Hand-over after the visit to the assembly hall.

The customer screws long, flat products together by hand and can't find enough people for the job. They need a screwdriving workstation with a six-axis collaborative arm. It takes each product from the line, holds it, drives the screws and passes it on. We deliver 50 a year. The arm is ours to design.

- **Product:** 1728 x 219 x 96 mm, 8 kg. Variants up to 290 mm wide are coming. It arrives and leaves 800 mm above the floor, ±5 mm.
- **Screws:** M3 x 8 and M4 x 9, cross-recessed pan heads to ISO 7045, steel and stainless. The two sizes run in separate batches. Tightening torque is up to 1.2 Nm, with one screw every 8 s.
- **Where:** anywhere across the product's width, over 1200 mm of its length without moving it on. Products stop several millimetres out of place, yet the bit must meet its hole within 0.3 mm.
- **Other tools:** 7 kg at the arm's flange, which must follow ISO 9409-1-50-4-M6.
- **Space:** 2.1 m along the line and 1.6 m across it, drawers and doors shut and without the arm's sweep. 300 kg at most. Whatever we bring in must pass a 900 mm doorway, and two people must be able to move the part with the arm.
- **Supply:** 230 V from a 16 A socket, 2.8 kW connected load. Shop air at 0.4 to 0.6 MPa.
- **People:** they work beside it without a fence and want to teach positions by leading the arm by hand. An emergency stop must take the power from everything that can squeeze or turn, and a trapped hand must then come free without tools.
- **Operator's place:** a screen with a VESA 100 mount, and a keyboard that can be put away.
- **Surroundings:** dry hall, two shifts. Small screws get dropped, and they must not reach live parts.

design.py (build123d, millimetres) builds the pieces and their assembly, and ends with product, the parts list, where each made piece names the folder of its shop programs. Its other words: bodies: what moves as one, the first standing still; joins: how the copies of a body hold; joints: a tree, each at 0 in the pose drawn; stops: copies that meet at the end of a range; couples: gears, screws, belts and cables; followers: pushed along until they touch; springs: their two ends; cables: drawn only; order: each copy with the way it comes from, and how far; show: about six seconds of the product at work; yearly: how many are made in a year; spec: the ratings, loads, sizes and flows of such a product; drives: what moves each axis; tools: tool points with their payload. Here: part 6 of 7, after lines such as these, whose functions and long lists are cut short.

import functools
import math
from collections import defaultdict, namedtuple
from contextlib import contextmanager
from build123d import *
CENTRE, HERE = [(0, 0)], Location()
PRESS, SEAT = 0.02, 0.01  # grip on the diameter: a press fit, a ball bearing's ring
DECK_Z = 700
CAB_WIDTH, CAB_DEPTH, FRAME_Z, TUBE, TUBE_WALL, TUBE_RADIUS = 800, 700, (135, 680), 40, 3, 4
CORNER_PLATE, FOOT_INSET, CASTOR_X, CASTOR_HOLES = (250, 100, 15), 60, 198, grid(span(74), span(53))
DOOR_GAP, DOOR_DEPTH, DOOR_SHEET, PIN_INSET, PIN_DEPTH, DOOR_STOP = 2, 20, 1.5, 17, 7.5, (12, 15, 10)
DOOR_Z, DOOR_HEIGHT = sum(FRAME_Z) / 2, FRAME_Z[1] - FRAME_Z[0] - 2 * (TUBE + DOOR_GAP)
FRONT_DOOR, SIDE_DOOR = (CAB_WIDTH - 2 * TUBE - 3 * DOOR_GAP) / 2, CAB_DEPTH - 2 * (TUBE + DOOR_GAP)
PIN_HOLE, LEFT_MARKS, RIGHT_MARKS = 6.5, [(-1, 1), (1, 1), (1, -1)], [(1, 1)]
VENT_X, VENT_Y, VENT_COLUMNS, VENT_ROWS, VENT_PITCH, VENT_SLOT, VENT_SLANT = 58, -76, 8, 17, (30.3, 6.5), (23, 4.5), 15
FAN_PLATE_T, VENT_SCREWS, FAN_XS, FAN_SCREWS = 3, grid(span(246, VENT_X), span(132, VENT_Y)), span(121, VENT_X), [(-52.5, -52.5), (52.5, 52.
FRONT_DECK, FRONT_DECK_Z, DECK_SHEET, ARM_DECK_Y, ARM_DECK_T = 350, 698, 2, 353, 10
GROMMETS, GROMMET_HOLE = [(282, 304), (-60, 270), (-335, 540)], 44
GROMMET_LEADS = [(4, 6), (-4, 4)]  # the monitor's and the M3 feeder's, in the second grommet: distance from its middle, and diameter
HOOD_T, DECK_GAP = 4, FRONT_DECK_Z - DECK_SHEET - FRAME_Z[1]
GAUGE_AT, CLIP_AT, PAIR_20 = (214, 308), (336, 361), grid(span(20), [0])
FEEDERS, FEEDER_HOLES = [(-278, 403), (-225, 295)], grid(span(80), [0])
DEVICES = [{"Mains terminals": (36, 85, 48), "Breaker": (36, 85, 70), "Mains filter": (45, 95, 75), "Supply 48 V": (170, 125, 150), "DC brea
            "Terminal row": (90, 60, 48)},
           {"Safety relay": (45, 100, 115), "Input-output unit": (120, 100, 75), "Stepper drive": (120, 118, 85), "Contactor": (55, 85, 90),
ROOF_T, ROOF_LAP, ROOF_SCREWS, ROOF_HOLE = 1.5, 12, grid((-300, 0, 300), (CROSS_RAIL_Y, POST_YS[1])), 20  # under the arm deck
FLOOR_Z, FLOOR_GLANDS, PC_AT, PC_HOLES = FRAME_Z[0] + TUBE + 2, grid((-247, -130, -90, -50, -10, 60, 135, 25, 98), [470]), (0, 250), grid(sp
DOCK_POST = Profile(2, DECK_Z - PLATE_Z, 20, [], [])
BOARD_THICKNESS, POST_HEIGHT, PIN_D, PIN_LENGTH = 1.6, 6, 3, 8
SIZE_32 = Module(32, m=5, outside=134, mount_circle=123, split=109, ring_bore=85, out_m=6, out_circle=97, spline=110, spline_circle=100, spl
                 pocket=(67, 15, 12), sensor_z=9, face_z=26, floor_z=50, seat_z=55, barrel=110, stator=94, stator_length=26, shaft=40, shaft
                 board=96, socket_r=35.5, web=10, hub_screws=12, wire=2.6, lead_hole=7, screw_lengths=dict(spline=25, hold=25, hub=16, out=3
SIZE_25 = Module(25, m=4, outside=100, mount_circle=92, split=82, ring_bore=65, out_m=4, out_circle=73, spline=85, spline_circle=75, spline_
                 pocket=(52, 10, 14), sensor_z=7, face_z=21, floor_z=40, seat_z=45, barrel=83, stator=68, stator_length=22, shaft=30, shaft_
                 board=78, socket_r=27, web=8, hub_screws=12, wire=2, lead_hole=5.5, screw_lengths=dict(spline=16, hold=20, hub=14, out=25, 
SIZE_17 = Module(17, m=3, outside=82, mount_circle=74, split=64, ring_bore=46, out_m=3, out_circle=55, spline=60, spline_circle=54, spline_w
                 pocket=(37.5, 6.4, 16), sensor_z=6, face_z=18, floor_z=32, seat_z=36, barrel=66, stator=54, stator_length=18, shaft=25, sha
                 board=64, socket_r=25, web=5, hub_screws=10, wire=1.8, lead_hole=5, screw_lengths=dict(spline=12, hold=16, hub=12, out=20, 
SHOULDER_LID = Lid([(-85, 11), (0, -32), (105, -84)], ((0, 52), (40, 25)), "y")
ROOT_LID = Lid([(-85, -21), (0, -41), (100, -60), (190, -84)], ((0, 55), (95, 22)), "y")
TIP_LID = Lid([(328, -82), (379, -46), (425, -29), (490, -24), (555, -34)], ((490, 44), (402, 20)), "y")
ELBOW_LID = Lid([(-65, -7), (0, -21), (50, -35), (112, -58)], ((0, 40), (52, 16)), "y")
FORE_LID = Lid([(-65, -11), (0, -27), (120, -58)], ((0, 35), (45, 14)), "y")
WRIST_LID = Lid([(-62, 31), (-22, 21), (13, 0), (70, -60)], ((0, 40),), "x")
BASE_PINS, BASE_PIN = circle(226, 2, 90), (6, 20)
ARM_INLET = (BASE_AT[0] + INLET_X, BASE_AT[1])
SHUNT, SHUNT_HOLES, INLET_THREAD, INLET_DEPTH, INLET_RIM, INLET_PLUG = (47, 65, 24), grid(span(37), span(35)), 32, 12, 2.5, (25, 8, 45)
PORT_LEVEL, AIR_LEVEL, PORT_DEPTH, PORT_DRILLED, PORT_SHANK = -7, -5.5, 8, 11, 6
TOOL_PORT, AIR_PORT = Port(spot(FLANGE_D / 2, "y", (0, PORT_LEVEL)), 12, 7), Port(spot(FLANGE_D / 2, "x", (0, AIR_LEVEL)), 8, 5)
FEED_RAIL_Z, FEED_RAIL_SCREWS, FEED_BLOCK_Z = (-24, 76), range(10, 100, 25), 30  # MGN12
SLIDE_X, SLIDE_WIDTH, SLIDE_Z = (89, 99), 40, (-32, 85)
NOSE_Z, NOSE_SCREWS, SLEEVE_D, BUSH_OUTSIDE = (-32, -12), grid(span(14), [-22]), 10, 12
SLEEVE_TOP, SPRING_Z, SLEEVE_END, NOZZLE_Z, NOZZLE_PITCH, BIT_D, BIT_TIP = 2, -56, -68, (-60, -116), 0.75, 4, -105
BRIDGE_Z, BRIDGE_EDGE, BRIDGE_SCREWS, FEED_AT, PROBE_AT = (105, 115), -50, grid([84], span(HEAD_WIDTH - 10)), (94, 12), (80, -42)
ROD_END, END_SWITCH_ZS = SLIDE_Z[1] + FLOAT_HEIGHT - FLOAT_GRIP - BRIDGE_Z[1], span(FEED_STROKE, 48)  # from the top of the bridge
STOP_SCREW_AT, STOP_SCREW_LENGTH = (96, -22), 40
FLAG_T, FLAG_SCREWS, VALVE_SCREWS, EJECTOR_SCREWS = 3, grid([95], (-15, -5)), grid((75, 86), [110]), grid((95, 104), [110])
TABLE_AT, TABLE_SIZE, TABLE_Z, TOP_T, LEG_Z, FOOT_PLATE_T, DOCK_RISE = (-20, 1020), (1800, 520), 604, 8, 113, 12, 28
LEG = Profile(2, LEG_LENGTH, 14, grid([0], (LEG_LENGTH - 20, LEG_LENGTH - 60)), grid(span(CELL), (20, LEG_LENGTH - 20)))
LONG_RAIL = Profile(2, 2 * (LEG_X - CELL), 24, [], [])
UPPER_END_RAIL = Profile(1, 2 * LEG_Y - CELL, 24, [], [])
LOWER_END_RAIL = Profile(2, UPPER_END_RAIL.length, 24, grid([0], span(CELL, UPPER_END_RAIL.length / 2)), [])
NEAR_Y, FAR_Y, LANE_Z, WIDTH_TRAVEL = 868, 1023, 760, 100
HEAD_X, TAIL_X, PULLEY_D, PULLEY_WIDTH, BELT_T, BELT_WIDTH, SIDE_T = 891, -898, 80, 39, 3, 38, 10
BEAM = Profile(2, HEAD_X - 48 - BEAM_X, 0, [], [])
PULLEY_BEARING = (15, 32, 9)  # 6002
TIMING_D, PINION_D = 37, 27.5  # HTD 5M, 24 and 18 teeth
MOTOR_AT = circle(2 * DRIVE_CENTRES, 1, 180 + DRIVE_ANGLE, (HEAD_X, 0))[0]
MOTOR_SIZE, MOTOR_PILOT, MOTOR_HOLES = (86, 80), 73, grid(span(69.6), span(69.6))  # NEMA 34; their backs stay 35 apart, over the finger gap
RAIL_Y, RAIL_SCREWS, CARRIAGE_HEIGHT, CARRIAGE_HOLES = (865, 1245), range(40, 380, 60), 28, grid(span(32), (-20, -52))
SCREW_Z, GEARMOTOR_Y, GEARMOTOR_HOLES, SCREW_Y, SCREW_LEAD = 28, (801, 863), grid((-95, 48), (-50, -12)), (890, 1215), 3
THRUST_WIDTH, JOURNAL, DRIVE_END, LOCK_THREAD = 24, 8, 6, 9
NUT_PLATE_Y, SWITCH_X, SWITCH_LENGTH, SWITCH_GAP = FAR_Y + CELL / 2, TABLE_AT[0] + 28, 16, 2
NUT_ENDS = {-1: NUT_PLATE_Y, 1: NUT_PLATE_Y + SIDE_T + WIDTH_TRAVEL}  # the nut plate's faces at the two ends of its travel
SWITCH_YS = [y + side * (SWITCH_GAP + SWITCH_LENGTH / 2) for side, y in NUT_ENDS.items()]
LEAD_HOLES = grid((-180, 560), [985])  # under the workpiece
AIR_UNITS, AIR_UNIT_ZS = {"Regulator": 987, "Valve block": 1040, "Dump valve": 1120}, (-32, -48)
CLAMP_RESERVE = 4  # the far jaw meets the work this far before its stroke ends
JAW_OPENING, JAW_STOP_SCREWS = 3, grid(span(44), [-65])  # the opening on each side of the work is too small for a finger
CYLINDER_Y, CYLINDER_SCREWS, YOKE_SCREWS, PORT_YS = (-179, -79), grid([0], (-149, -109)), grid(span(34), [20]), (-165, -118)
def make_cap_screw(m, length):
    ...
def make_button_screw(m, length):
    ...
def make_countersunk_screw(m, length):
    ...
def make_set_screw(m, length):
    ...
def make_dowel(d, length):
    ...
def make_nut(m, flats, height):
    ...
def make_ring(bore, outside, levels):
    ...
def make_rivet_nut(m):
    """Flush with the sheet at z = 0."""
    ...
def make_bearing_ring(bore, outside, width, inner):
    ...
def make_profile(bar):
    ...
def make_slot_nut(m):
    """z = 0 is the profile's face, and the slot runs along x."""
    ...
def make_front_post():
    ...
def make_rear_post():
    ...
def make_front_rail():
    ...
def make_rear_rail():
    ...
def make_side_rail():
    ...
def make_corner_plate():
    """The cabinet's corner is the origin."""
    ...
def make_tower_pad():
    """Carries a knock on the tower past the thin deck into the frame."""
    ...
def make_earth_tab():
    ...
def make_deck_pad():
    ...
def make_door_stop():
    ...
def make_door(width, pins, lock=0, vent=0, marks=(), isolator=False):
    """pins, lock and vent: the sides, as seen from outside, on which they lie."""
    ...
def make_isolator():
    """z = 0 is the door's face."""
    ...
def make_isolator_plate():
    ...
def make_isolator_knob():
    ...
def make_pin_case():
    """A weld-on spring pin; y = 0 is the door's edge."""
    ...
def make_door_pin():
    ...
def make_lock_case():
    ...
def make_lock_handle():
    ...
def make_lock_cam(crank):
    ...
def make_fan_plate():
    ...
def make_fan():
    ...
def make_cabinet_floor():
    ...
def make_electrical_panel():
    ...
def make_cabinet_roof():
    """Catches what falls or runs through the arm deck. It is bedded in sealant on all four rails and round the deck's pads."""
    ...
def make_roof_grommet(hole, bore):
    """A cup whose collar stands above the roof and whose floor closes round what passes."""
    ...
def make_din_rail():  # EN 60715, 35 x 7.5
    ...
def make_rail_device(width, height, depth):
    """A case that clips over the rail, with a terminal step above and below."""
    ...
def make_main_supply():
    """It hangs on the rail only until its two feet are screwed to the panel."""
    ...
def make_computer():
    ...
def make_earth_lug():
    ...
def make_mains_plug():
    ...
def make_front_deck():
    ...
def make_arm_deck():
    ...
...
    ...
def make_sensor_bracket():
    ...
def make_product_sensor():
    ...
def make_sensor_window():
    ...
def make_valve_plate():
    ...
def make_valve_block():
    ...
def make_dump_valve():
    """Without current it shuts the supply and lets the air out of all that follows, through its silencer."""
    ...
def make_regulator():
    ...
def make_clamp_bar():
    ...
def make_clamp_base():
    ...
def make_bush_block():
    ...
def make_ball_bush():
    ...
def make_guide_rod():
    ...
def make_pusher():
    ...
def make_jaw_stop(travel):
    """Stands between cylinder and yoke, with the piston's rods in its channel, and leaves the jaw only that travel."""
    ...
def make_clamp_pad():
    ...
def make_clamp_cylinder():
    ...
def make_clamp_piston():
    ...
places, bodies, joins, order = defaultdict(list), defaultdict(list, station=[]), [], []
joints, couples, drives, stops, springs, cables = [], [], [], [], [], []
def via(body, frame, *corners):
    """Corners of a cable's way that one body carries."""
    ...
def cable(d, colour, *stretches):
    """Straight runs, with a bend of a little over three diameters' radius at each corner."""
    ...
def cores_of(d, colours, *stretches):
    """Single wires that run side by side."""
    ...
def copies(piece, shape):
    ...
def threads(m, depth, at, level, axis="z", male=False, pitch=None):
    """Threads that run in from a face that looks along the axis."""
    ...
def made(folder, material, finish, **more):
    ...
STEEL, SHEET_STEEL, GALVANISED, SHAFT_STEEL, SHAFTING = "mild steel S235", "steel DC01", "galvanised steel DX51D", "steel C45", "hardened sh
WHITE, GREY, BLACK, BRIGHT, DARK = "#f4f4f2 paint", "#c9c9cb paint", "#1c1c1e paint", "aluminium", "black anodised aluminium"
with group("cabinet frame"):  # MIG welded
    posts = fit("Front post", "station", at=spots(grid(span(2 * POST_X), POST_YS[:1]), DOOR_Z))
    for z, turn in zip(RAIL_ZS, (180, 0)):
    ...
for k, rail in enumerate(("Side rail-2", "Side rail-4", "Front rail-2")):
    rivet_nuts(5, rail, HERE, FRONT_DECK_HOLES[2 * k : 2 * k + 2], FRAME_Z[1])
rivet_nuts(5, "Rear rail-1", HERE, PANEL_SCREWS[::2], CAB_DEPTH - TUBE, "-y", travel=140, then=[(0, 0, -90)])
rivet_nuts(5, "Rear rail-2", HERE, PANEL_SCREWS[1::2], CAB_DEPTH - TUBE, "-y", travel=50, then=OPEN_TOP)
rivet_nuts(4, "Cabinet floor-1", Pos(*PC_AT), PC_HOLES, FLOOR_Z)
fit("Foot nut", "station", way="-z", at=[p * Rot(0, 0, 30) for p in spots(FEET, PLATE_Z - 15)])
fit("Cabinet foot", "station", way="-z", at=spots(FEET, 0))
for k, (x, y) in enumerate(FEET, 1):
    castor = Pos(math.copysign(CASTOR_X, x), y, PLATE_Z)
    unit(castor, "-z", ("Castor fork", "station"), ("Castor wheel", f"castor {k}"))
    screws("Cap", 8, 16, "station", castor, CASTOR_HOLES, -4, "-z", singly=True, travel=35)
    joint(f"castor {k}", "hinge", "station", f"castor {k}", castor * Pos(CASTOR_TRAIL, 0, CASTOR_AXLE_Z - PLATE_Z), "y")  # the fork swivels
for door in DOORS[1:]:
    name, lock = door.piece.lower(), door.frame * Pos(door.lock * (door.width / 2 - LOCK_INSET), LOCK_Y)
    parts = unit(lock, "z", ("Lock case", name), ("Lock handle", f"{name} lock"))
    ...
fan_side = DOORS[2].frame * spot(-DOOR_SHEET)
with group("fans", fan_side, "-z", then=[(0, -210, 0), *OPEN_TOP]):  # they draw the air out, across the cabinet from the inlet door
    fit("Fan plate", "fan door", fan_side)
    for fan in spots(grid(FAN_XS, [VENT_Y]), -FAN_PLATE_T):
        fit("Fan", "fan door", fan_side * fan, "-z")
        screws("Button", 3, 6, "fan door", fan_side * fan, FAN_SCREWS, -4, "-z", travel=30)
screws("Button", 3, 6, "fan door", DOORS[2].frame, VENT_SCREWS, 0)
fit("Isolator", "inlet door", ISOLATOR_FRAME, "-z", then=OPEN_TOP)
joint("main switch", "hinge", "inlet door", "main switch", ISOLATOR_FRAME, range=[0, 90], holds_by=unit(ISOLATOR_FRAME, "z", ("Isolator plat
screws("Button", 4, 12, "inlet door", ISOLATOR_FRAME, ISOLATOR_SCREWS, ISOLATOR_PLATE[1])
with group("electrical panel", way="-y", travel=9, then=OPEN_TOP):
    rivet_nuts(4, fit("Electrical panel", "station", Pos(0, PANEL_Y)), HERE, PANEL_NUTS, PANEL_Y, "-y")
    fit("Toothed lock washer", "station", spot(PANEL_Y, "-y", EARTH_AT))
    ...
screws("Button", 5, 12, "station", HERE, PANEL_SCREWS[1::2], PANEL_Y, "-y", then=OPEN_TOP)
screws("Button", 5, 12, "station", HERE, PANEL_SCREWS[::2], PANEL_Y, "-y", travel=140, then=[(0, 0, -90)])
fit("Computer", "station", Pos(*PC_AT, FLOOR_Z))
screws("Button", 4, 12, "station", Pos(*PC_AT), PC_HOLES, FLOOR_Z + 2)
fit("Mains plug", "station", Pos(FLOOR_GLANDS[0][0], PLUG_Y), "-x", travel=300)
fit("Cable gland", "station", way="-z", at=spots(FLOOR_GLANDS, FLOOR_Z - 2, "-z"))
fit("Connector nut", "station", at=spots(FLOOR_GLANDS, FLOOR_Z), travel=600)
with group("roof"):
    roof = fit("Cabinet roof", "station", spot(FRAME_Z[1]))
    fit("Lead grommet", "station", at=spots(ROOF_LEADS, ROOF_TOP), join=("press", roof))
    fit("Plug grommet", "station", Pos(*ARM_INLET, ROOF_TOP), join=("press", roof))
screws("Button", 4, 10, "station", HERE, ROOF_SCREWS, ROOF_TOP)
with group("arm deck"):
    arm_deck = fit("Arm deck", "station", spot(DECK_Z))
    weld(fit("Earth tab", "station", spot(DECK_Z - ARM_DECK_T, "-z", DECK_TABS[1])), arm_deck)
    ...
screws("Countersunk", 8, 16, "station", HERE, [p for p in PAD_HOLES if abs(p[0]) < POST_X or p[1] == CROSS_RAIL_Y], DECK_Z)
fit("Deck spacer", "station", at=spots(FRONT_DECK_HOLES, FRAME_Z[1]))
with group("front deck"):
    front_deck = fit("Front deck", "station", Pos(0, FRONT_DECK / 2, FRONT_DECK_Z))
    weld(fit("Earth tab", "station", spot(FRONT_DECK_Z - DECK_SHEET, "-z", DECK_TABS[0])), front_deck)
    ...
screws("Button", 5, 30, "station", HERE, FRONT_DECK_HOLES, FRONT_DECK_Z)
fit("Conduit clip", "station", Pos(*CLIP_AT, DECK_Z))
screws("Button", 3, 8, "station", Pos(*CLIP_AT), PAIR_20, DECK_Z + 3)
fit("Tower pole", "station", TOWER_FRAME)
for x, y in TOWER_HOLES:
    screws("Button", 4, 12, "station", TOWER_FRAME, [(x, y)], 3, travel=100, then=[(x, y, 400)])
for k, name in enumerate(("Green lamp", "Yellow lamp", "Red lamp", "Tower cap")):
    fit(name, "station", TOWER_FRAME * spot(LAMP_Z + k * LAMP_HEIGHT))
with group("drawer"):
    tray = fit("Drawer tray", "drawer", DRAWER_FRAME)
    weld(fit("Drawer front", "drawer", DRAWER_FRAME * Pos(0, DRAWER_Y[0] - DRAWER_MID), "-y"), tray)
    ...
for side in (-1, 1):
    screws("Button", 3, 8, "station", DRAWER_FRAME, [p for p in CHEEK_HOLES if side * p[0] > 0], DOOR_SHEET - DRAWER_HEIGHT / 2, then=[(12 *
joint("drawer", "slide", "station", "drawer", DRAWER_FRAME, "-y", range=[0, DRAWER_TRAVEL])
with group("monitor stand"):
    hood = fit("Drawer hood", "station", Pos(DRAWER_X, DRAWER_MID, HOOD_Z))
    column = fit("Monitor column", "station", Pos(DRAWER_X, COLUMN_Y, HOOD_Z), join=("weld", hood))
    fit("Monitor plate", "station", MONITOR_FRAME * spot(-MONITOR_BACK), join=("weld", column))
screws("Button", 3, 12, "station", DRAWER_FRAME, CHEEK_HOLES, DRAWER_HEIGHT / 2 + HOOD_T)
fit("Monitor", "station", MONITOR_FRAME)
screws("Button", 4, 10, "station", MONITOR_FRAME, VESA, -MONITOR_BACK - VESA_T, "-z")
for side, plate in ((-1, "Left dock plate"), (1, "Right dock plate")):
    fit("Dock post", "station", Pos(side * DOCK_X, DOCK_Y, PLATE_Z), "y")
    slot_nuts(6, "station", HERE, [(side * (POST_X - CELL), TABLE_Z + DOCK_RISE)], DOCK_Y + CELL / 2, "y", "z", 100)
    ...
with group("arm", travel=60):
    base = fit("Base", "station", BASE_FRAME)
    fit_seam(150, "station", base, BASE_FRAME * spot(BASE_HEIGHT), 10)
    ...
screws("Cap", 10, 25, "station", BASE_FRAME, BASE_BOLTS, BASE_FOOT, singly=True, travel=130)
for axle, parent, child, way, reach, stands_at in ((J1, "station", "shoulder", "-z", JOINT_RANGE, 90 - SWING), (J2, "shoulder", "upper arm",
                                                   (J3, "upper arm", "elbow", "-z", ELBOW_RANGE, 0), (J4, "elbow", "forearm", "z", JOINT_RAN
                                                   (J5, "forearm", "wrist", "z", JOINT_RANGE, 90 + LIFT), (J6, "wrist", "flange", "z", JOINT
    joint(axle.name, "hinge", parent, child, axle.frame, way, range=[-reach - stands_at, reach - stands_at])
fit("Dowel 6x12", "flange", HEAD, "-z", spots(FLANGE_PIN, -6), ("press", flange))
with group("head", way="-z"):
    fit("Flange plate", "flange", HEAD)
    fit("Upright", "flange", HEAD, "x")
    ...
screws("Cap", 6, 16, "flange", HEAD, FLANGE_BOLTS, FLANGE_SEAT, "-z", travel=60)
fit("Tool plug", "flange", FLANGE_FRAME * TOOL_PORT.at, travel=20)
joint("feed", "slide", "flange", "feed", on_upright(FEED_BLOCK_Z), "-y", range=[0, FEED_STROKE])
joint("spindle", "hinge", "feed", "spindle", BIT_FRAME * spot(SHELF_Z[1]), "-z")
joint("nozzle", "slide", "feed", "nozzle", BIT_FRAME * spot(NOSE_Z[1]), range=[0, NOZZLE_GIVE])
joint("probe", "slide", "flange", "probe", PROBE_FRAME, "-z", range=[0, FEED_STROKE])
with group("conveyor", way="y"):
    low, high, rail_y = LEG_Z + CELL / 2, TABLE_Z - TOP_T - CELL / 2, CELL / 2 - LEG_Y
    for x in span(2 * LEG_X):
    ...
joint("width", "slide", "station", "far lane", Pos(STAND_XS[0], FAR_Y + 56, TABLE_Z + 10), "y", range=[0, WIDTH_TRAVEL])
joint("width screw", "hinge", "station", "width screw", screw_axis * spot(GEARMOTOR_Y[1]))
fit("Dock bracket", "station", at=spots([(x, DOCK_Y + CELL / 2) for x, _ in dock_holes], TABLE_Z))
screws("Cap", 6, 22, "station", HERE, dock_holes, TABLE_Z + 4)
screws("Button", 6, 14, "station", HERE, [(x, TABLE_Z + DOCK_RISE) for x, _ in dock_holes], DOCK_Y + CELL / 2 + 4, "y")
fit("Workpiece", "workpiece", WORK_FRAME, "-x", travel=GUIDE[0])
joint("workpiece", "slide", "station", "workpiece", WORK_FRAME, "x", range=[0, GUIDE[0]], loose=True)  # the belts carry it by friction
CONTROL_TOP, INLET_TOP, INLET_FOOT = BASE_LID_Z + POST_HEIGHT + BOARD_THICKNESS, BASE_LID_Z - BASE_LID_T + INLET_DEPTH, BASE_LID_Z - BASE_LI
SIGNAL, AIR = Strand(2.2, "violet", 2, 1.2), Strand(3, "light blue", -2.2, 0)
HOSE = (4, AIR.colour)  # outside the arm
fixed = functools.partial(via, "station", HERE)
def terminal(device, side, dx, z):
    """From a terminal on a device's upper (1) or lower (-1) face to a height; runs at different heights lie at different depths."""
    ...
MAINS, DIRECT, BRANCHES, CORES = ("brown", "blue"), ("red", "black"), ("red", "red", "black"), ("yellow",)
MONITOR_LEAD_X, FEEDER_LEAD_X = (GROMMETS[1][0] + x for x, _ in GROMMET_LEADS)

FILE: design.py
for dx, (x, y), corners in ((-44, GROMMETS[2], [(FEEDERS[0][0], 480), (FEEDERS[0][0], FEEDERS[0][1] + 44)]), (-36, (FEEDER_LEAD_X, GROMMETS[1][1]), [(FEEDERS[1][0] + 62.5, GROMMETS[1][1])])):
    cable(4, "grey", terminal("Input-output unit", 1, dx, 620), fixed((x, y, 620), *((*p, DECK_Z + 16) for p in [(x, y), *corners])))
for k, x in enumerate(FAN_XS):  # in a loop past the door's hinge
    z = 405 + 4 * k
    cores_of(1.6, DIRECT, terminal("Terminal row", 1, 30 + 8 * k, z), fixed((320, 632, z)), via("fan door", fan_side, (255, z - DOOR_Z, -25), (x, z - DOOR_Z, -15), (x, VENT_Y + 60, -15)))

# ---- Leads and hoses to the conveyor ----
UNDER_TOP, MOTOR_Z, MOTOR_SIDE = TABLE_Z - TOP_T - 25, LANE_Z + MOTOR_AT[1], MOTOR_AT[0] - MOTOR_SIZE[0] / 2


def to_table(gland, dx, dy):
    """Down through a gland, across under the frames, and up under the table's top."""
    x, y = FLOOR_GLANDS[gland][0] + dx, LEAD_HOLES[0][1] + dy
    return fixed((x, FLOOR_GLANDS[gland][1], 90), (x, y - 40, 90), (x, y - 40, UNDER_TOP))


def from_device(device, dx, z, gland, shift=0):
    return terminal(device, 1, dx, z) + fixed((FLOOR_GLANDS[gland][0] + shift, FLOOR_GLANDS[gland][1], z))


def through_top(hole, dx, dy, z):
    return fixed(*((LEAD_HOLES[hole][0] + dx, LEAD_HOLES[hole][1] + dy, level) for level in (UNDER_TOP, z)))


VALVE_X, VALVE_Z = VALVE_FRAME.position.X - 39, VALVE_FRAME.position.Z - 40
cable(6, "black", from_device("Stepper drive", -30, 626, 2), to_table(2, 0, 0), through_top(0, 0, -10, TABLE_Z + 25), fixed((-110, 900, TABLE_Z + 25), (-110, GEARMOTOR_Y[1], TABLE_Z + 25)))
cable(6, "black", from_device("Stepper drive", 0, 626, 3), to_table(3, 0, -16), through_top(1, 10, -14, MOTOR_Z), fixed((700, 915, MOTOR_Z), (MOTOR_SIDE, 915, MOTOR_Z)))
cable(6, "black", from_device("Stepper drive", 30, 626, 4), to_table(4, 0, -8), through_top(1, 16, 0, MOTOR_Z), via("far lane", HERE, (650, 955, MOTOR_Z - 30), (710, 985, MOTOR_Z), (MOTOR_SIDE, 985, MOTOR_Z)))
HOME_BACK, LIMIT_BACK = (y + side * SWITCH_LENGTH / 2 for side, y in zip(NUT_ENDS, SWITCH_YS))
for dx, corners in ((-4, [(0, 995), (0, HOME_BACK)]), (-1, [(30, 995), (30, LIMIT_BACK + 15), (0, LIMIT_BACK + 15), (0, LIMIT_BACK)])):
    cable(3, "grey", from_device("Input-output unit", 2 * dx - 18, 570, 7, dx), to_table(7, dx, 24 + dx), through_top(0, 2 * dx, 10, TABLE_Z + 11),
          fixed(*((SWITCH_X + x, y, TABLE_Z + 11) for x, y in corners)))
cable(4, "grey", from_device("Input-output unit", -10, 570, 1), to_table(1, 0, -24), through_top(1, 0, -18, LANE_Z - 35), via("station", SENSOR_FRAME, (10, 16, -35), (10, 16, -10)))
cable(4, "grey", from_device("Input-output unit", 0, 570, 1, 4), to_table(1, 4, 16), fixed((700, 1068, VALVE_Z), (VALVE_X, 1068, VALVE_Z)))
REGULATOR_X, DUMP_Y = VALVE_X + 4, AIR_UNITS["Dump valve"]
cable(6, "yellow", from_device("Safety relay", 16, 575, 8), to_table(8, 0, 28), fixed((700, DUMP_Y + 42, VALVE_Z), (VALVE_X + 4, DUMP_Y + 42, VALVE_Z)))
cable(6, AIR.colour, fixed((ARM_INLET[0] - 2, ARM_INLET[1] - 5, DECK_Z + INLET_FOOT), (ARM_INLET[0] - 2, ARM_INLET[1] - 5, 600), (*FLOOR_GLANDS[5], 600)), to_table(5, 0, 0),
      fixed((700, DUMP_Y + 15, VALVE_Z), (VALVE_X, DUMP_Y + 15, VALVE_Z)))
cable(6, AIR.colour, fixed(*((GAUGE_AT[0], GAUGE_AT[1] - 2.2, z) for z in (FRONT_DECK_Z, 560)), (*FLOOR_GLANDS[6], 560)), to_table(6, 0, -32),
      fixed((700, 987, VALVE_Z - 26), (REGULATOR_X, 987, VALVE_Z - 26)))  # the switch on the deck watches the line pressure
cable(6, AIR.colour, fixed(*((x, y, VALVE_Z - 10) for x, y in ((REGULATOR_X, 994), (VALVE_X - 35, 994), (VALVE_X - 35, DUMP_Y), (VALVE_X, DUMP_Y)))))
cable(*HOSE, fixed(*((x, y, VALVE_Z - 10) for x, y in ((VALVE_X, DUMP_Y - 15), (VALVE_X - 20, DUMP_Y - 15), (VALVE_X - 20, 1024), (VALVE_X, 1024)))))
for k, (body, clamp) in enumerate(zip(("station", "far lane"), places["Clamp cylinder"])):  # both end switches of a cylinder, 4 cores
    cable(3, "grey", from_device("Input-output unit", 8 + 6 * k, 570, 7, 1 + 3 * k), to_table(7, 1 + 3 * k, 2 + 3 * k), through_top(1, -17, 6 * k - 3, TABLE_Z + 40),
          via(body, clamp, (47, 20, -86), (47, -60, -26), *((x, sum(PORT_YS) / 2, z) for x, z in ((47, -26), (47, 26), (28, 26)))))
for k, (body, clamp, port) in enumerate((body, clamp, port) for body, clamp in zip(("station", "far lane"), places["Clamp cylinder"]) for port in PORT_YS):
    y, low = 1032 + 7 * k, -16 - 5 * (port == PORT_YS[0])
    cable(4, "light grey", fixed((VALVE_X, y, VALVE_Z), (700, y, VALVE_Z)), through_top(1, -10, 6 * k - 9, TABLE_Z + 40),
          via(body, clamp, (40, 20, low - 60), (40, -60, low), (40, port, low), (40, port, YOKE_SCREWS[0][1] - 22)))


def from_the_ground(body="station"):
    """The joints, each after the one that carries it."""
    return [k for j in joints if j["on"] == body for k in (j, *from_the_ground(j["moves"]))]


def pose(*angles):
    return {f"J{k}": angle for k, angle in enumerate(angles, 1)}


OVER_FEEDER, AT_FEEDER = pose(-193.3, -56, -109.6, 0, -53.6, -160), pose(-193.3, -42.6, -116.1, 0, -73.5, -160)
OVER_WORK, AT_WORK = pose(-16.6, -51.1, -93.3, 0, -42.2, -30), pose(-16.6, -45, -98.9, 0, -53.9, -30)


if __name__ == "__main__":
    assembly = Compound(children=[
        *copies("Front post", make_front_post()),  # Front post
        *copies("Rear post", make_rear_post()),  # Rear post
        *copies("Front rail", make_front_rail()),  # Front rail
        *copies("Rear rail", make_rear_rail()),  # Rear rail
        *copies("Side rail", make_side_rail()),  # Side rail
        *copies("Corner plate", make_corner_plate()),  # Corner plate
        *copies("Deck pad", make_deck_pad()),  # Deck pad
        *copies("Tower pad", make_tower_pad()),  # Tower pad
        *copies("Door stop", make_door_stop()),  # Door stop
        *copies("Rear panel", make_door(CAB_WIDTH - 2 * TUBE, ())),  # Rear panel
        *copies("Cabinet floor", make_cabinet_floor()),  # Cabinet floor
        *copies("Left door", make_door(FRONT_DOOR, (-1, 1), marks=LEFT_MARKS)),  # Left door
        *copies("Right door", make_door(FRONT_DOOR, [1], lock=-1, marks=RIGHT_MARKS)),  # Right door
        *copies("Fan door", make_door(SIDE_DOOR, [1], lock=-1, vent=1)),  # Fan door
        *copies("Inlet door", make_door(SIDE_DOOR, [-1], lock=1, vent=-1, isolator=True)),  # Inlet door
        *copies("Flat cam", make_lock_cam(0)),  # Flat cam

        *copies("Cranked cam", make_lock_cam(TUBE - DOOR_DEPTH)),  # Cranked cam
        *copies("Fan plate", make_fan_plate()),  # Fan plate
        *copies("Electrical panel", make_electrical_panel()),  # Electrical panel
        *copies("Cabinet roof", make_cabinet_roof()),  # Cabinet roof
        *copies("Front deck", make_front_deck()),  # Front deck
        *copies("Arm deck", make_arm_deck()),  # Arm deck
        *copies("Drawer tray", make_drawer_tray()),  # Drawer tray
        *copies("Drawer front", make_drawer_front()),  # Drawer front
        *copies("Drawer cheek", make_drawer_cheek()),  # Drawer cheek
        *copies("Drawer hood", make_drawer_hood()),  # Drawer hood
        *copies("Monitor column", make_monitor_column()),  # Monitor column
        *copies("Monitor plate", make_monitor_plate()),  # Monitor plate
        *copies("Dock post", make_profile(DOCK_POST)),  # Dock post
        *copies("Left dock plate", make_dock_plate(20)),  # Left dock plate
        *copies("Right dock plate", make_dock_plate(0)),  # Right dock plate
        *copies("Dock bar", make_dock_bar()),  # Dock bar
        *copies("Pin case", make_pin_case()),  # Pin case
        *copies("Door pin", make_door_pin()),  # Door pin
        *copies("Door washer", make_ring(6.4, 12, (0, 1.6))),  # Door washer
        *copies("Lock case", make_lock_case()),  # Lock case
        *copies("Lock handle", make_lock_handle()),  # Lock handle
        *copies("Panel nut", make_nut(22, 27, 4)),  # Panel nut
        *copies("Cabinet foot", make_cabinet_foot()),  # Cabinet foot
        *copies("Foot nut", make_nut(30, 46, 15)),  # Foot nut
        *copies("Castor fork", make_castor_fork()),  # Castor fork
        *copies("Castor wheel", make_castor_wheel()),  # Castor wheel
        *copies("Fan", make_fan()),  # Fan
        *copies("DIN rail", make_din_rail()),  # DIN rail
        *copies("Isolator", make_isolator()),  # Isolator
        *copies("Isolator plate", make_isolator_plate()),  # Isolator plate
        *copies("Isolator knob", make_isolator_knob()),  # Isolator knob
        *copies("Mains terminals", make_rail_device(*DEVICES[0]["Mains terminals"])),  # Mains terminals
        *copies("Breaker", make_rail_device(*DEVICES[0]["Breaker"])),  # Breaker
        *copies("Mains filter", make_rail_device(*DEVICES[0]["Mains filter"])),  # Mains filter
        *copies("Supply 48 V", make_main_supply()),  # Supply 48 V
        *copies("Contactor", make_rail_device(*DEVICES[1]["Contactor"])),  # Contactor
        *copies("Supply 24 V", make_rail_device(*DEVICES[0]["Supply 24 V"])),  # Supply 24 V
        *copies("Terminal row", make_rail_device(*DEVICES[0]["Terminal row"])),  # Terminal row
        *copies("DC breaker", make_rail_device(*DEVICES[0]["DC breaker"])),  # DC breaker
        *copies("Safety relay", make_rail_device(*DEVICES[1]["Safety relay"])),  # Safety relay
        *copies("Input-output unit", make_rail_device(*DEVICES[1]["Input-output unit"])),  # Input-output unit
        *copies("Stepper drive", make_rail_device(*DEVICES[1]["Stepper drive"])),  # Stepper drive
        *copies("Computer", make_computer()),  # Computer
        *copies("Toothed lock washer", make_ring(4.3, 8, (0, 1))),  # Toothed lock washer
        *copies("Earth lug", make_earth_lug()),  # Earth lug
        *copies("Earth tab", make_earth_tab()),  # Earth tab
        *copies("Rivet nut M3", make_rivet_nut(3)),  # Rivet nut M3
        *copies("Rivet nut M4", make_rivet_nut(4)),  # Rivet nut M4
        *copies("Rivet nut M5", make_rivet_nut(5)),  # Rivet nut M5
        *copies("Mains plug", make_mains_plug()),  # Mains plug
        *copies("Cable gland", make_socket(20, 9, 24, 22, 12)),  # Cable gland
        *copies("Feeder M3", make_feeder()),  # Feeder M3
        *copies("Feeder M4", make_feeder()),  # Feeder M4
        *copies("Grommet", make_grommet()),  # Grommet
        *copies("Blind grommet", make_closed_grommet()),  # Blind grommet
        *copies("Deck grommet", make_closed_grommet(GROMMET_LEADS)),  # Deck grommet
        *copies("Lead grommet", make_roof_grommet(ROOF_HOLE, 4)),  # Lead grommet
        *copies("Plug grommet", make_roof_grommet(GROMMET_HOLE, 27.4)),  # Plug grommet
        *copies("Deck spacer", make_ring(5.3, 10, (0, DECK_GAP))),  # Deck spacer
        *copies("Stop guard", make_stop_guard()),  # Stop guard
        *copies("Stop switch", make_button_body()),  # Stop switch
        *copies("Stop cap", make_button_cap(mushroom=True)),  # Stop cap
        *copies("Reset switch", make_button_body()),  # Reset switch
        *copies("Reset cap", make_button_cap()),  # Reset cap
        *copies("Start switch", make_button_body()),  # Start switch
        *copies("Start cap", make_button_cap()),  # Start cap
        *copies("Vacuum switch", make_vacuum_switch()),  # Vacuum switch
        *copies("Conduit clip", make_conduit_clip()),  # Conduit clip
        *copies("Runner inner", make_runner(True)),  # Runner inner
        *copies("Runner outer", make_runner(False)),  # Runner outer
        *copies("Keyboard", make_keyboard()),  # Keyboard
        *copies("Monitor", make_monitor()),  # Monitor
        *copies("Tower pole", make_tower_pole()),  # Tower pole
        *copies("Green lamp", make_tower_lamp()),  # Green lamp
        *copies("Yellow lamp", make_tower_lamp()),  # Yellow lamp
        *copies("Red lamp", make_tower_lamp()),  # Red lamp
        *copies("Tower cap", make_tower_cap()),  # Tower cap
        *copies("Slot nut M6", make_slot_nut(6)),  # Slot nut M6
        *copies("Base", make_base()),  # Base
        *copies("Shoulder", make_shoulder()),  # Shoulder
        *copies("Upper arm", make_upper_arm()),  # Upper arm
        *copies("Elbow", make_elbow()),  # Elbow
        *copies("Forearm", make_forearm()),  # Forearm
        *copies("Wrist", make_wrist()),  # Wrist
        *copies("Shoulder cover", make_shoulder_cover()),  # Shoulder cover
        *copies("Shoulder gasket", make_gasket(SHOULDER, SHOULDER_LID)),  # Shoulder gasket
        *copies("Root cover", make_root_cover()),  # Root cover
        *copies("Root gasket", make_gasket(UPPER_ARM, ROOT_LID)),  # Root gasket
        *copies("Tip cover", make_tip_cover()),  # Tip cover
        *copies("Tip gasket", make_gasket(UPPER_ARM, TIP_LID)),  # Tip gasket
        *copies("Elbow cover", make_elbow_cover()),  # Elbow cover
        *copies("Elbow gasket", make_gasket(ELBOW, ELBOW_LID)),  # Elbow gasket
        *copies("Forearm cover", make_forearm_cover()),  # Forearm cover
        *copies("Forearm gasket", make_gasket(FOREARM, FORE_LID)),  # Forearm gasket
        *copies("Wrist cap", make_wrist_cap()),  # Wrist cap
        *copies("Wrist gasket", make_gasket(WRIST, WRIST_LID)),  # Wrist gasket
        *copies("Base panel", make_base_panel()),  # Base panel
        *copies("Base lid", make_base_lid()),  # Base lid
        *copies("Control board", make_control_board()),  # Control board
        *copies("Tool board", make_tool_board()),  # Tool board
        *copies("Board liner", make_tool_board(0.5)),  # Board liner
        *copies("Roll hub", make_roll_hub()),  # Roll hub
        *copies("Seam band", make_seam_band()),  # Seam band
        *copies("Tool flange", make_tool_flange()),  # Tool flange
        *copies("Drag key", make_drag_key()),  # Drag key
        *copies("Threaded insert", make_threaded_insert()),  # Threaded insert
        *copies("Tool socket", make_socket(TOOL_PORT.thread, PORT_SHANK, 14, 12)),  # Tool socket
        *copies("Tool plug", make_tool_plug()),  # Tool plug
        *copies("Air elbow", make_air_elbow()),  # Air elbow
        *copies("Hose nipple", make_hose_nipple()),  # Hose nipple
        *copies("Brake resistor", make_brake_resistor()),  # Brake resistor
        *copies("Thermal switch", make_thermal_switch()),  # Thermal switch
        *copies("Base connector", make_base_connector()),  # Base connector
        *copies("Inlet nut", make_nut(INLET_THREAD, 36, 5)),  # Inlet nut
        *copies("Arm plug", make_arm_plug()),  # Arm plug
        *copies("Connector nut", make_nut(20, 24, 4)),  # Connector nut
        *copies("Read head", make_read_head()),  # Read head
        *copies("Board post", make_post()),  # Board post
        *copies("Dowel 3x8", make_dowel(PIN_D, PIN_LENGTH)),  # Dowel 3x8
        *copies("Seam ring 150", make_seam_ring(150)),  # Seam ring 150
        *copies("Seam foam 150", make_seam_foam(150)),  # Seam foam 150
        *copies("Seam ring 110", make_seam_ring(110)),  # Seam ring 110
        *copies("Seam foam 110", make_seam_foam(110)),  # Seam foam 110
        *copies("Seam ring 108", make_seam_ring(108)),  # Seam ring 108
        *copies("Seam foam 108", make_seam_foam(108)),  # Seam foam 108
        *copies("Seam ring 100", make_seam_ring(100)),  # Seam ring 100
        *copies("Seam foam 100", make_seam_foam(100)),  # Seam foam 100
        *copies("Motor housing 32", make_motor_housing(SIZE_32)),  # Motor housing 32
        *copies("End plate 32", make_end_plate(SIZE_32)),  # End plate 32
        *copies("Motor shaft 32", make_motor_shaft(SIZE_32)),  # Motor shaft 32
        *copies("Bearing retainer 32", make_bearing_retainer(SIZE_32)),  # Bearing retainer 32
        *copies("Seal sleeve 32", make_seal_sleeve(SIZE_32)),  # Seal sleeve 32
        *copies("Torque sensor 32", make_torque_sensor(SIZE_32)),  # Torque sensor 32
        *copies("Output tube 32", make_output_tube(SIZE_32)),  # Output tube 32
        *copies("Shield 32", make_shield(SIZE_32)),  # Shield 32
        *copies("Drive board 32", make_drive_board(SIZE_32)),  # Drive board 32
        *copies("Circular spline 32", make_circular_spline(SIZE_32)),  # Circular spline 32
        *copies("Flexspline 32", make_flexspline(SIZE_32)),  # Flexspline 32
        *copies("Wave generator 32", make_wave_generator(SIZE_32)),  # Wave generator 32
        *copies("Roller bearing 32 inner", make_roller_ring(SIZE_32, True)),  # Roller bearing 32 inner
        *copies("Roller bearing 32 outer", make_roller_ring(SIZE_32, False)),  # Roller bearing 32 outer
        *copies("Stator 32", make_stator(SIZE_32)),  # Stator 32
        *copies("Rotor 32", make_rotor(SIZE_32)),  # Rotor 32
        *copies("Brake 32", make_brake(SIZE_32)),  # Brake 32
        *copies("Brake disc 32", make_brake_disc(SIZE_32)),  # Brake disc 32
        *copies("Grease seal 32", make_grease_seal(SIZE_32)),  # Grease seal 32
        *copies("Gear O-ring 32", make_o_ring(SIZE_32.spline - 1.6, 1)),  # Gear O-ring 32
        *copies("Lead sleeve 32", make_lead_sleeve(SIZE_32)),  # Lead sleeve 32
        *copies("Tube liner 32", make_tube_liner(SIZE_32)),  # Tube liner 32
        *copies("Gauge ring 32", make_gauge_ring(SIZE_32)),  # Gauge ring 32
        *copies("Wave spring 32", make_wave_spring(SIZE_32)),  # Wave spring 32
        *copies("Motor encoder 32", make_motor_encoder(SIZE_32)),  # Motor encoder 32
        *copies("Output encoder 32", make_output_encoder(SIZE_32)),  # Output encoder 32
        *copies("Shaft bearing 32 inner", make_bearing_ring(SIZE_32.shaft, SIZE_32.shaft_bearing, 7, True)),  # Shaft bearing 32 inner
        *copies("Tube bearing 32 inner", make_bearing_ring(SIZE_32.tube, SIZE_32.tube_bearing, 4, True)),  # Tube bearing 32 inner
        *copies("Shaft bearing 32 outer", make_bearing_ring(SIZE_32.shaft, SIZE_32.shaft_bearing, 7, False)),  # Shaft bearing 32 outer
        *copies("Tube bearing 32 outer", make_bearing_ring(SIZE_32.tube, SIZE_32.tube_bearing, 4, False)),  # Tube bearing 32 outer
        *copies("Motor housing 25", make_motor_housing(SIZE_25)),  # Motor housing 25
        *copies("End plate 25", make_end_plate(SIZE_25)),  # End plate 25
        *copies("Motor shaft 25", make_motor_shaft(SIZE_25)),  # Motor shaft 25
        *copies("Bearing retainer 25", make_bearing_retainer(SIZE_25)),  # Bearing retainer 25
        *copies("Seal sleeve 25", make_seal_sleeve(SIZE_25)),  # Seal sleeve 25
        *copies("Torque sensor 25", make_torque_sensor(SIZE_25)),  # Torque sensor 25
        *copies("Output tube 25", make_output_tube(SIZE_25)),  # Output tube 25
        *copies("Shield 25", make_shield(SIZE_25)),  # Shield 25
        *copies("Drive board 25", make_drive_board(SIZE_25)),  # Drive board 25
        *copies("Circular spline 25", make_circular_spline(SIZE_25)),  # Circular spline 25
        *copies("Flexspline 25", make_flexspline(SIZE_25)),  # Flexspline 25
        *copies("Wave generator 25", make_wave_generator(SIZE_25)),  # Wave generator 25
        *copies("Roller bearing 25 inner", make_roller_ring(SIZE_25, True)),  # Roller bearing 25 inner
        *copies("Roller bearing 25 outer", make_roller_ring(SIZE_25, False)),  # Roller bearing 25 outer
        *copies("Stator 25", make_stator(SIZE_25)),  # Stator 25
        *copies("Rotor 25", make_rotor(SIZE_25)),  # Rotor 25
        *copies("Brake 25", make_brake(SIZE_25)),  # Brake 25
        *copies("Brake disc 25", make_brake_disc(SIZE_25)),  # Brake disc 25
        *copies("Grease seal 25", make_grease_seal(SIZE_25)),  # Grease seal 25
        *copies("Gear O-ring 25", make_o_ring(SIZE_25.spline - 1.6, 1)),  # Gear O-ring 25
        *copies("Lead sleeve 25", make_lead_sleeve(SIZE_25)),  # Lead sleeve 25
        *copies("Tube liner 25", make_tube_liner(SIZE_25)),  # Tube liner 25
        *copies("Gauge ring 25", make_gauge_ring(SIZE_25)),  # Gauge ring 25
        *copies("Wave spring 25", make_wave_spring(SIZE_25)),  # Wave spring 25
        *copies("Motor encoder 25", make_motor_encoder(SIZE_25)),  # Motor encoder 25
        *copies("Output encoder 25", make_output_encoder(SIZE_25)),  # Output encoder 25
        *copies("Shaft bearing 25 inner", make_bearing_ring(SIZE_25.shaft, SIZE_25.shaft_bearing, 7, True)),  # Shaft bearing 25 inner
        *copies("Tube bearing 25 inner", make_bearing_ring(SIZE_25.tube, SIZE_25.tube_bearing, 4, True)),  # Tube bearing 25 inner
        *copies("Shaft bearing 25 outer", make_bearing_ring(SIZE_25.shaft, SIZE_25.shaft_bearing, 7, False)),  # Shaft bearing 25 outer
        *copies("Tube bearing 25 outer", make_bearing_ring(SIZE_25.tube, SIZE_25.tube_bearing, 4, False)),  # Tube bearing 25 outer
        *copies("Motor housing 17", make_motor_housing(SIZE_17)),  # Motor housing 17
        *copies("End plate 17", make_end_plate(SIZE_17)),  # End plate 17
        *copies("Motor shaft 17", make_motor_shaft(SIZE_17)),  # Motor shaft 17
        *copies("Bearing retainer 17", make_bearing_retainer(SIZE_17)),  # Bearing retainer 17
        *copies("Seal sleeve 17", make_seal_sleeve(SIZE_17)),  # Seal sleeve 17
        *copies("Torque sensor 17", make_torque_sensor(SIZE_17)),  # Torque sensor 17
        *copies("Output tube 17", make_output_tube(SIZE_17)),  # Output tube 17
        *copies("Shield 17", make_shield(SIZE_17)),  # Shield 17
        *copies("Drive board 17", make_drive_board(SIZE_17)),  # Drive board 17
        *copies("Circular spline 17", make_circular_spline(SIZE_17)),  # Circular spline 17
        *copies("Flexspline 17", make_flexspline(SIZE_17)),  # Flexspline 17
        *copies("Wave generator 17", make_wave_generator(SIZE_17)),  # Wave generator 17
        *copies("Roller bearing 17 inner", make_roller_ring(SIZE_17, True)),  # Roller bearing 17 inner
        *copies("Roller bearing 17 outer", make_roller_ring(SIZE_17, False)),  # Roller bearing 17 outer
        *copies("Stator 17", make_stator(SIZE_17)),  # Stator 17
        *copies("Rotor 17", make_rotor(SIZE_17)),  # Rotor 17
        *copies("Brake 17", make_brake(SIZE_17)),  # Brake 17
        *copies("Brake disc 17", make_brake_disc(SIZE_17)),  # Brake disc 17
        *copies("Grease seal 17", make_grease_seal(SIZE_17)),  # Grease seal 17
        *copies("Gear O-ring 17", make_o_ring(SIZE_17.spline - 1.6, 1)),  # Gear O-ring 17
        *copies("Lead sleeve 17", make_lead_sleeve(SIZE_17)),  # Lead sleeve 17
        *copies("Tube liner 17", make_tube_liner(SIZE_17)),  # Tube liner 17
        *copies("Gauge ring 17", make_gauge_ring(SIZE_17)),  # Gauge ring 17
        *copies("Wave spring 17", make_wave_spring(SIZE_17)),  # Wave spring 17
        *copies("Motor encoder 17", make_motor_encoder(SIZE_17)),  # Motor encoder 17
        *copies("Output encoder 17", make_output_encoder(SIZE_17)),  # Output encoder 17
        *copies("Shaft bearing 17 inner", make_bearing_ring(SIZE_17.shaft, SIZE_17.shaft_bearing, 7, True)),  # Shaft bearing 17 inner
        *copies("Tube bearing 17 inner", make_bearing_ring(SIZE_17.tube, SIZE_17.tube_bearing, 4, True)),  # Tube bearing 17 inner
        *copies("Shaft bearing 17 outer", make_bearing_ring(SIZE_17.shaft, SIZE_17.shaft_bearing, 7, False)),  # Shaft bearing 17 outer
        *copies("Tube bearing 17 outer", make_bearing_ring(SIZE_17.tube, SIZE_17.tube_bearing, 4, False)),  # Tube bearing 17 outer
        *copies("Flange plate", make_flange_plate()),  # Flange plate
        *copies("Upright", make_upright()),  # Upright
        *copies("Slide plate", make_slide_plate()),  # Slide plate
        *copies("Servo shelf", make_servo_shelf()),  # Servo shelf
        *copies("Nozzle holder", make_nozzle_holder()),  # Nozzle holder
        *copies("Cylinder bridge", make_cylinder_bridge()),  # Cylinder bridge
        *copies("Bridge pillar", make_bridge_pillar()),  # Bridge pillar
        *copies("Camera plate", make_camera_plate()),  # Camera plate
        *copies("Probe flag", make_probe_flag()),  # Probe flag
        *copies("Vacuum sleeve", make_vacuum_sleeve()),  # Vacuum sleeve
        *copies("Bit guide", make_bit_guide()),  # Bit guide
        *copies("Nozzle", make_nozzle(4)),  # Nozzle
        *copies("Nozzle M3", make_nozzle(3)),  # Nozzle M3
        *copies("Change tray", make_change_tray()),  # Change tray
        *copies("Nozzle spring", make_ring(11, 12.6, (0, NOSE_Z[0] - SPRING_Z))),  # Nozzle spring
        *copies("Bit coupling", make_bit_coupling()),  # Bit coupling
        *copies("Bit", make_bit(4)),  # Bit
        *copies("Bit M3", make_bit(3)),  # Bit M3
        *copies("Dowel 3x24", make_dowel(PIN_D, 24)),  # Dowel 3x24
        *copies("Bit O-ring", make_o_ring(3.75, 1.8)),  # Bit O-ring
        *copies("Dry bush", make_ring(SLEEVE_D, BUSH_OUTSIDE + PRESS, NOSE_Z)),  # Dry bush
        *copies("Adjusting nut", make_nut(8, 13, 4)),  # Adjusting nut
        *copies("Cylinder nut", make_nut(10, 14, 4)),  # Cylinder nut
        *copies("Rod nut", make_nut(5, 8, 2.7)),  # Rod nut
        *copies("Floating joint", make_floating_joint()),  # Floating joint
        *copies("Vacuum fitting", make_socket(5, 4, 7, 10, 2.5)),  # Vacuum fitting
        *copies("Dowel 6x12", make_dowel(6, 12)),  # Dowel 6x12
        *copies("Dowel 6x20", make_dowel(*BASE_PIN)),  # Dowel 6x20
        *copies("Feed rail", make_linear_rail(12, 8, FEED_RAIL_Z[1] - FEED_RAIL_Z[0], 3, FEED_RAIL_SCREWS)),  # Feed rail
        *copies("Feed carriage", make_carriage(12, 8, 27, 13, 45, 3, 20)),  # Feed carriage
        *copies("Servo", make_servo()),  # Servo
        *copies("Servo shaft", make_servo_shaft()),  # Servo shaft
        *copies("Feed cylinder", make_feed_cylinder()),  # Feed cylinder
        *copies("Feed piston", make_bar(5, (ROD_END, 70))),  # Feed piston
        *copies("Flow control", make_flow_control()),  # Flow control
        *copies("Feed reducer", make_feed_reducer()),  # Feed reducer
        *copies("Stop screw", make_set_screw(6, STOP_SCREW_LENGTH)),  # Stop screw
        *copies("Stop nut", make_nut(6, 10, 3)),  # Stop nut
        *copies("Height probe", make_probe()),  # Height probe
        *copies("Probe rod", make_bar(3, (SLIDE_Z[1] + FLAG_T - BRIDGE_Z[1], 58))),  # Probe rod
        *copies("Camera", make_camera()),  # Camera
        *copies("Lens", make_lens()),  # Lens
        *copies("Ring light", make_ring_light()),  # Ring light
        *copies("Head box", make_head_box()),  # Head box
        *copies("Feed valve", make_feed_valve()),  # Feed valve
        *copies("Ejector", make_ejector()),  # Ejector
        *copies("Leg", make_profile(LEG)),  # Leg
        *copies("Long rail", make_profile(LONG_RAIL)),  # Long rail
        *copies("Upper end rail", make_profile(UPPER_END_RAIL)),  # Upper end rail
        *copies("Lower end rail", make_profile(LOWER_END_RAIL)),  # Lower end rail
        *copies("Beam", make_profile(BEAM)),  # Beam
        *copies("Side guide", make_side_guide()),  # Side guide
        *copies("Table top", make_table_top()),  # Table top
        *copies("Foot plate", make_foot_plate()),  # Foot plate
        *copies("Dock bracket", make_dock_bracket()),  # Dock bracket
        *copies("Near stand", make_stand(0)),  # Near stand
        *copies("Far stand", make_stand(CARRIAGE_HEIGHT)),  # Far stand
        *copies("Nut plate", make_nut_plate()),  # Nut plate
        *copies("Tail plate", make_tail_plate()),  # Tail plate
        *copies("Head plate", make_head_plate()),  # Head plate
        *copies("Near motor plate", make_motor_plate(-1)),  # Near motor plate
        *copies("Far motor plate", make_motor_plate(1)),  # Far motor plate
        *copies("Drive pulley", make_drive_pulley()),  # Drive pulley
        *copies("Drive shaft", make_drive_shaft()),  # Drive shaft
        *copies("Tail pulley", make_tail_pulley()),  # Tail pulley
        *copies("Tail axle", make_tail_axle()),  # Tail axle
        *copies("Near belt guard", make_belt_guard(-1)),  # Near belt guard
        *copies("Far belt guard", make_belt_guard(1)),  # Far belt guard
        *copies("Guide bracket", make_guide_bracket()),  # Guide bracket
        *copies("Sensor bracket", make_sensor_bracket()),  # Sensor bracket
        *copies("Valve plate", make_valve_plate()),  # Valve plate
        *copies("Clamp bar", make_clamp_bar()),  # Clamp bar
        *copies("Clamp base", make_clamp_base()),  # Clamp base
        *copies("Bush block", make_bush_block()),  # Bush block
        *copies("Guide rod", make_guide_rod()),  # Guide rod
        *copies("Pusher", make_pusher()),  # Pusher
        *copies("Clamp pad", make_clamp_pad()),  # Clamp pad
        *copies("Near jaw stop", make_jaw_stop(JAW_OPENING)),  # Near jaw stop
        *copies("Far jaw stop", make_jaw_stop(JAW_OPENING + CLAMP_RESERVE)),  # Far jaw stop
        *copies("Table foot", make_table_foot()),  # Table foot
        *copies("Nut M12", make_nut(12, 18, 6)),  # Nut M12
        *copies("Width rail", make_linear_rail(20, 15.5, RAIL_Y[1] - RAIL_Y[0], 5, RAIL_SCREWS)),  # Width rail
        *copies("Width carriage", make_carriage(20, 15.5, 42, CARRIAGE_HEIGHT, 69, 5, 32)),  # Width carriage
        *copies("Width gearmotor", make_width_gearmotor()),  # Width gearmotor
        *copies("Width gearmotor shaft", make_bar(12, (-29, 25))),  # Width gearmotor shaft
        *copies("Width coupling", make_width_coupling()),  # Width coupling
        *copies("Lead screw", make_lead_screw()),  # Lead screw
        *copies("Lead nut", make_lead_nut()),  # Lead nut
        *copies("Pillow block", make_pillow_block()),  # Pillow block
        *copies("Fixed bearing", make_fixed_bearing()),  # Fixed bearing
        *copies("Fixed bearing inner", make_fixed_bearing_inner()),  # Fixed bearing inner
        *copies("Bearing nut", make_nut(JOURNAL, 14, 6.5)),  # Bearing nut
        *copies("Home switch", make_home_switch()),  # Home switch
        *copies("Width stop", make_width_stop()),  # Width stop
        *copies("Pulley bearing inner", make_bearing_ring(*PULLEY_BEARING, True)),  # Pulley bearing inner
        *copies("Pulley bearing outer", make_bearing_ring(*PULLEY_BEARING, False)),  # Pulley bearing outer
        *copies("Conveyor belt", make_belt(HEAD_X - TAIL_X, PULLEY_D, BELT_T, BELT_WIDTH)),  # Conveyor belt
        *copies("Timing belt", make_timing_belt(2, 15)),  # Timing belt
        *copies("Timing pulley", make_timing_pulley(TIMING_D)),  # Timing pulley
        *copies("Motor pulley", make_timing_pulley(PINION_D)),  # Motor pulley
        *copies("Belt motor", make_belt_motor()),  # Belt motor
        *copies("Belt motor shaft", make_belt_motor_shaft()),  # Belt motor shaft
        *copies("Spacer 20", make_ring(6.4, 14, (0, 20))),  # Spacer 20
        *copies("Washer M6", make_ring(6.4, 12, (0, 1.6))),  # Washer M6
        *copies("Spacer 24", make_ring(6.4, 14, (0, 24))),  # Spacer 24
        *copies("Product sensor", make_product_sensor()),  # Product sensor
        *copies("Sensor window", make_sensor_window()),  # Sensor window
        *copies("Valve block", make_valve_block()),  # Valve block
        *copies("Regulator", make_regulator()),  # Regulator

        *copies("Dump valve", make_dump_valve()),  # Dump valve
        *copies("Ball bush", make_ball_bush()),  # Ball bush
        *copies("Clamp cylinder", make_clamp_cylinder()),  # Clamp cylinder
        *copies("Clamp piston", make_clamp_piston()),  # Clamp piston
        *copies("Workpiece", make_workpiece()),  # Workpiece
        *copies("Button screw M3x6", make_button_screw(3, 6)),  # Button screw M3x6
        *copies("Button screw M3x8", make_button_screw(3, 8)),  # Button screw M3x8
        *copies("Button screw M3x10", make_button_screw(3, 10)),  # Button screw M3x10
        *copies("Button screw M3x12", make_button_screw(3, 12)),  # Button screw M3x12
        *copies("Button screw M3x14", make_button_screw(3, 14)),  # Button screw M3x14
        *copies("Button screw M3x20", make_button_screw(3, 20)),  # Button screw M3x20
        *copies("Button screw M4x10", make_button_screw(4, 10)),  # Button screw M4x10
        *copies("Button screw M4x12", make_button_screw(4, 12)),  # Button screw M4x12
        *copies("Button screw M5x10", make_button_screw(5, 10)),  # Button screw M5x10
        *copies("Button screw M5x12", make_button_screw(5, 12)),  # Button screw M5x12
        *copies("Button screw M5x30", make_button_screw(5, 30)),  # Button screw M5x30
        *copies("Button screw M6x12", make_button_screw(6, 12)),  # Button screw M6x12
        *copies("Button screw M6x14", make_button_screw(6, 14)),  # Button screw M6x14
        *copies("Button screw M6x16", make_button_screw(6, 16)),  # Button screw M6x16
        *copies("Button screw M6x20", make_button_screw(6, 20)),  # Button screw M6x20
        *copies("Button screw M6x40", make_button_screw(6, 40)),  # Button screw M6x40
        *copies("Button screw M8x16", make_button_screw(8, 16)),  # Button screw M8x16
        *copies("Button screw M8x25", make_button_screw(8, 25)),  # Button screw M8x25
        *copies("Cap screw M2x5", make_cap_screw(2, 5)),  # Cap screw M2x5
        *copies("Cap screw M3x10", make_cap_screw(3, 10)),  # Cap screw M3x10
        *copies("Cap screw M3x12", make_cap_screw(3, 12)),  # Cap screw M3x12
        *copies("Cap screw M3x16", make_cap_screw(3, 16)),  # Cap screw M3x16
        *copies("Cap screw M3x20", make_cap_screw(3, 20)),  # Cap screw M3x20
        *copies("Cap screw M3x35", make_cap_screw(3, 35)),  # Cap screw M3x35
        *copies("Cap screw M4x12", make_cap_screw(4, 12)),  # Cap screw M4x12
        *copies("Cap screw M4x14", make_cap_screw(4, 14)),  # Cap screw M4x14
        *copies("Cap screw M4x16", make_cap_screw(4, 16)),  # Cap screw M4x16
        *copies("Cap screw M4x20", make_cap_screw(4, 20)),  # Cap screw M4x20
        *copies("Cap screw M4x25", make_cap_screw(4, 25)),  # Cap screw M4x25
        *copies("Cap screw M4x45", make_cap_screw(4, 45)),  # Cap screw M4x45
        *copies("Cap screw M5x16", make_cap_screw(5, 16)),  # Cap screw M5x16
        *copies("Cap screw M5x20", make_cap_screw(5, 20)),  # Cap screw M5x20
        *copies("Cap screw M5x25", make_cap_screw(5, 25)),  # Cap screw M5x25
        *copies("Cap screw M5x55", make_cap_screw(5, 55)),  # Cap screw M5x55
        *copies("Cap screw M6x16", make_cap_screw(6, 16)),  # Cap screw M6x16
        *copies("Cap screw M6x22", make_cap_screw(6, 22)),  # Cap screw M6x22
        *copies("Cap screw M6x25", make_cap_screw(6, 25)),  # Cap screw M6x25
        *copies("Cap screw M6x30", make_cap_screw(6, 30)),  # Cap screw M6x30
        *copies("Cap screw M6x45", make_cap_screw(6, 45)),  # Cap screw M6x45
        *copies("Cap screw M8x16", make_cap_screw(8, 16)),  # Cap screw M8x16
        *copies("Cap screw M8x20", make_cap_screw(8, 20)),  # Cap screw M8x20
        *copies("Cap screw M8x25", make_cap_screw(8, 25)),  # Cap screw M8x25
        *copies("Cap screw M10x25", make_cap_screw(10, 25)),  # Cap screw M10x25
        *copies("Countersunk screw M2x6", make_countersunk_screw(2, 6)),  # Countersunk screw M2x6
        *copies("Countersunk screw M4x12", make_countersunk_screw(4, 12)),  # Countersunk screw M4x12
        *copies("Countersunk screw M3x20", make_countersunk_screw(3, 20)),  # Countersunk screw M3x20
        *copies("Countersunk screw M8x16", make_countersunk_screw(8, 16)),  # Countersunk screw M8x16
        *copies("Countersunk screw M8x20", make_countersunk_screw(8, 20)),  # Countersunk screw M8x20
        *copies("Set screw M4x4", make_set_screw(4, 4)),  # Set screw M4x4
        *copies("Set screw M4x6", make_set_screw(4, 6)),  # Set screw M4x6
        *copies("Set screw M5x6", make_set_screw(5, 6)),  # Set screw M5x6
        *copies("Set screw M5x8", make_set_screw(5, 8)),  # Set screw M5x8
    ])

product = {
    "name": "Camera-guided screwdriving station with a six-axis cobot",
    "yearly": 50,
    "pieces": {
        "Front post": made("front_post", STEEL, GREY),
        "Rear post": made("rear_post", STEEL, GREY),
        "Front rail": made("front_rail", STEEL, GREY),
        "Rear rail": made("rear_rail", STEEL, GREY),
        "Side rail": made("side_rail", STEEL, GREY),
        "Corner plate": made("corner_plate", STEEL, GREY, threads=threads(30, CORNER_PLATE[2], [(FOOT_INSET, FOOT_INSET)], CORNER_PLATE[2] / 2, pitch=2)),
        "Deck pad": made("deck_pad", STEEL, GREY),
        "Tower pad": made("tower_pad", STEEL, GREY),
        "Door stop": made("door_stop", STEEL, GREY),
        "Rear panel": made("rear_panel", SHEET_STEEL, GREY),
        "Cabinet floor": made("cabinet_floor", SHEET_STEEL, GREY),
        "Left door": made("left_door", SHEET_STEEL, GREY),
        "Right door": made("right_door", SHEET_STEEL, GREY),
        "Fan door": made("fan_door", SHEET_STEEL, GREY),
        "Inlet door": made("inlet_door", SHEET_STEEL, GREY),
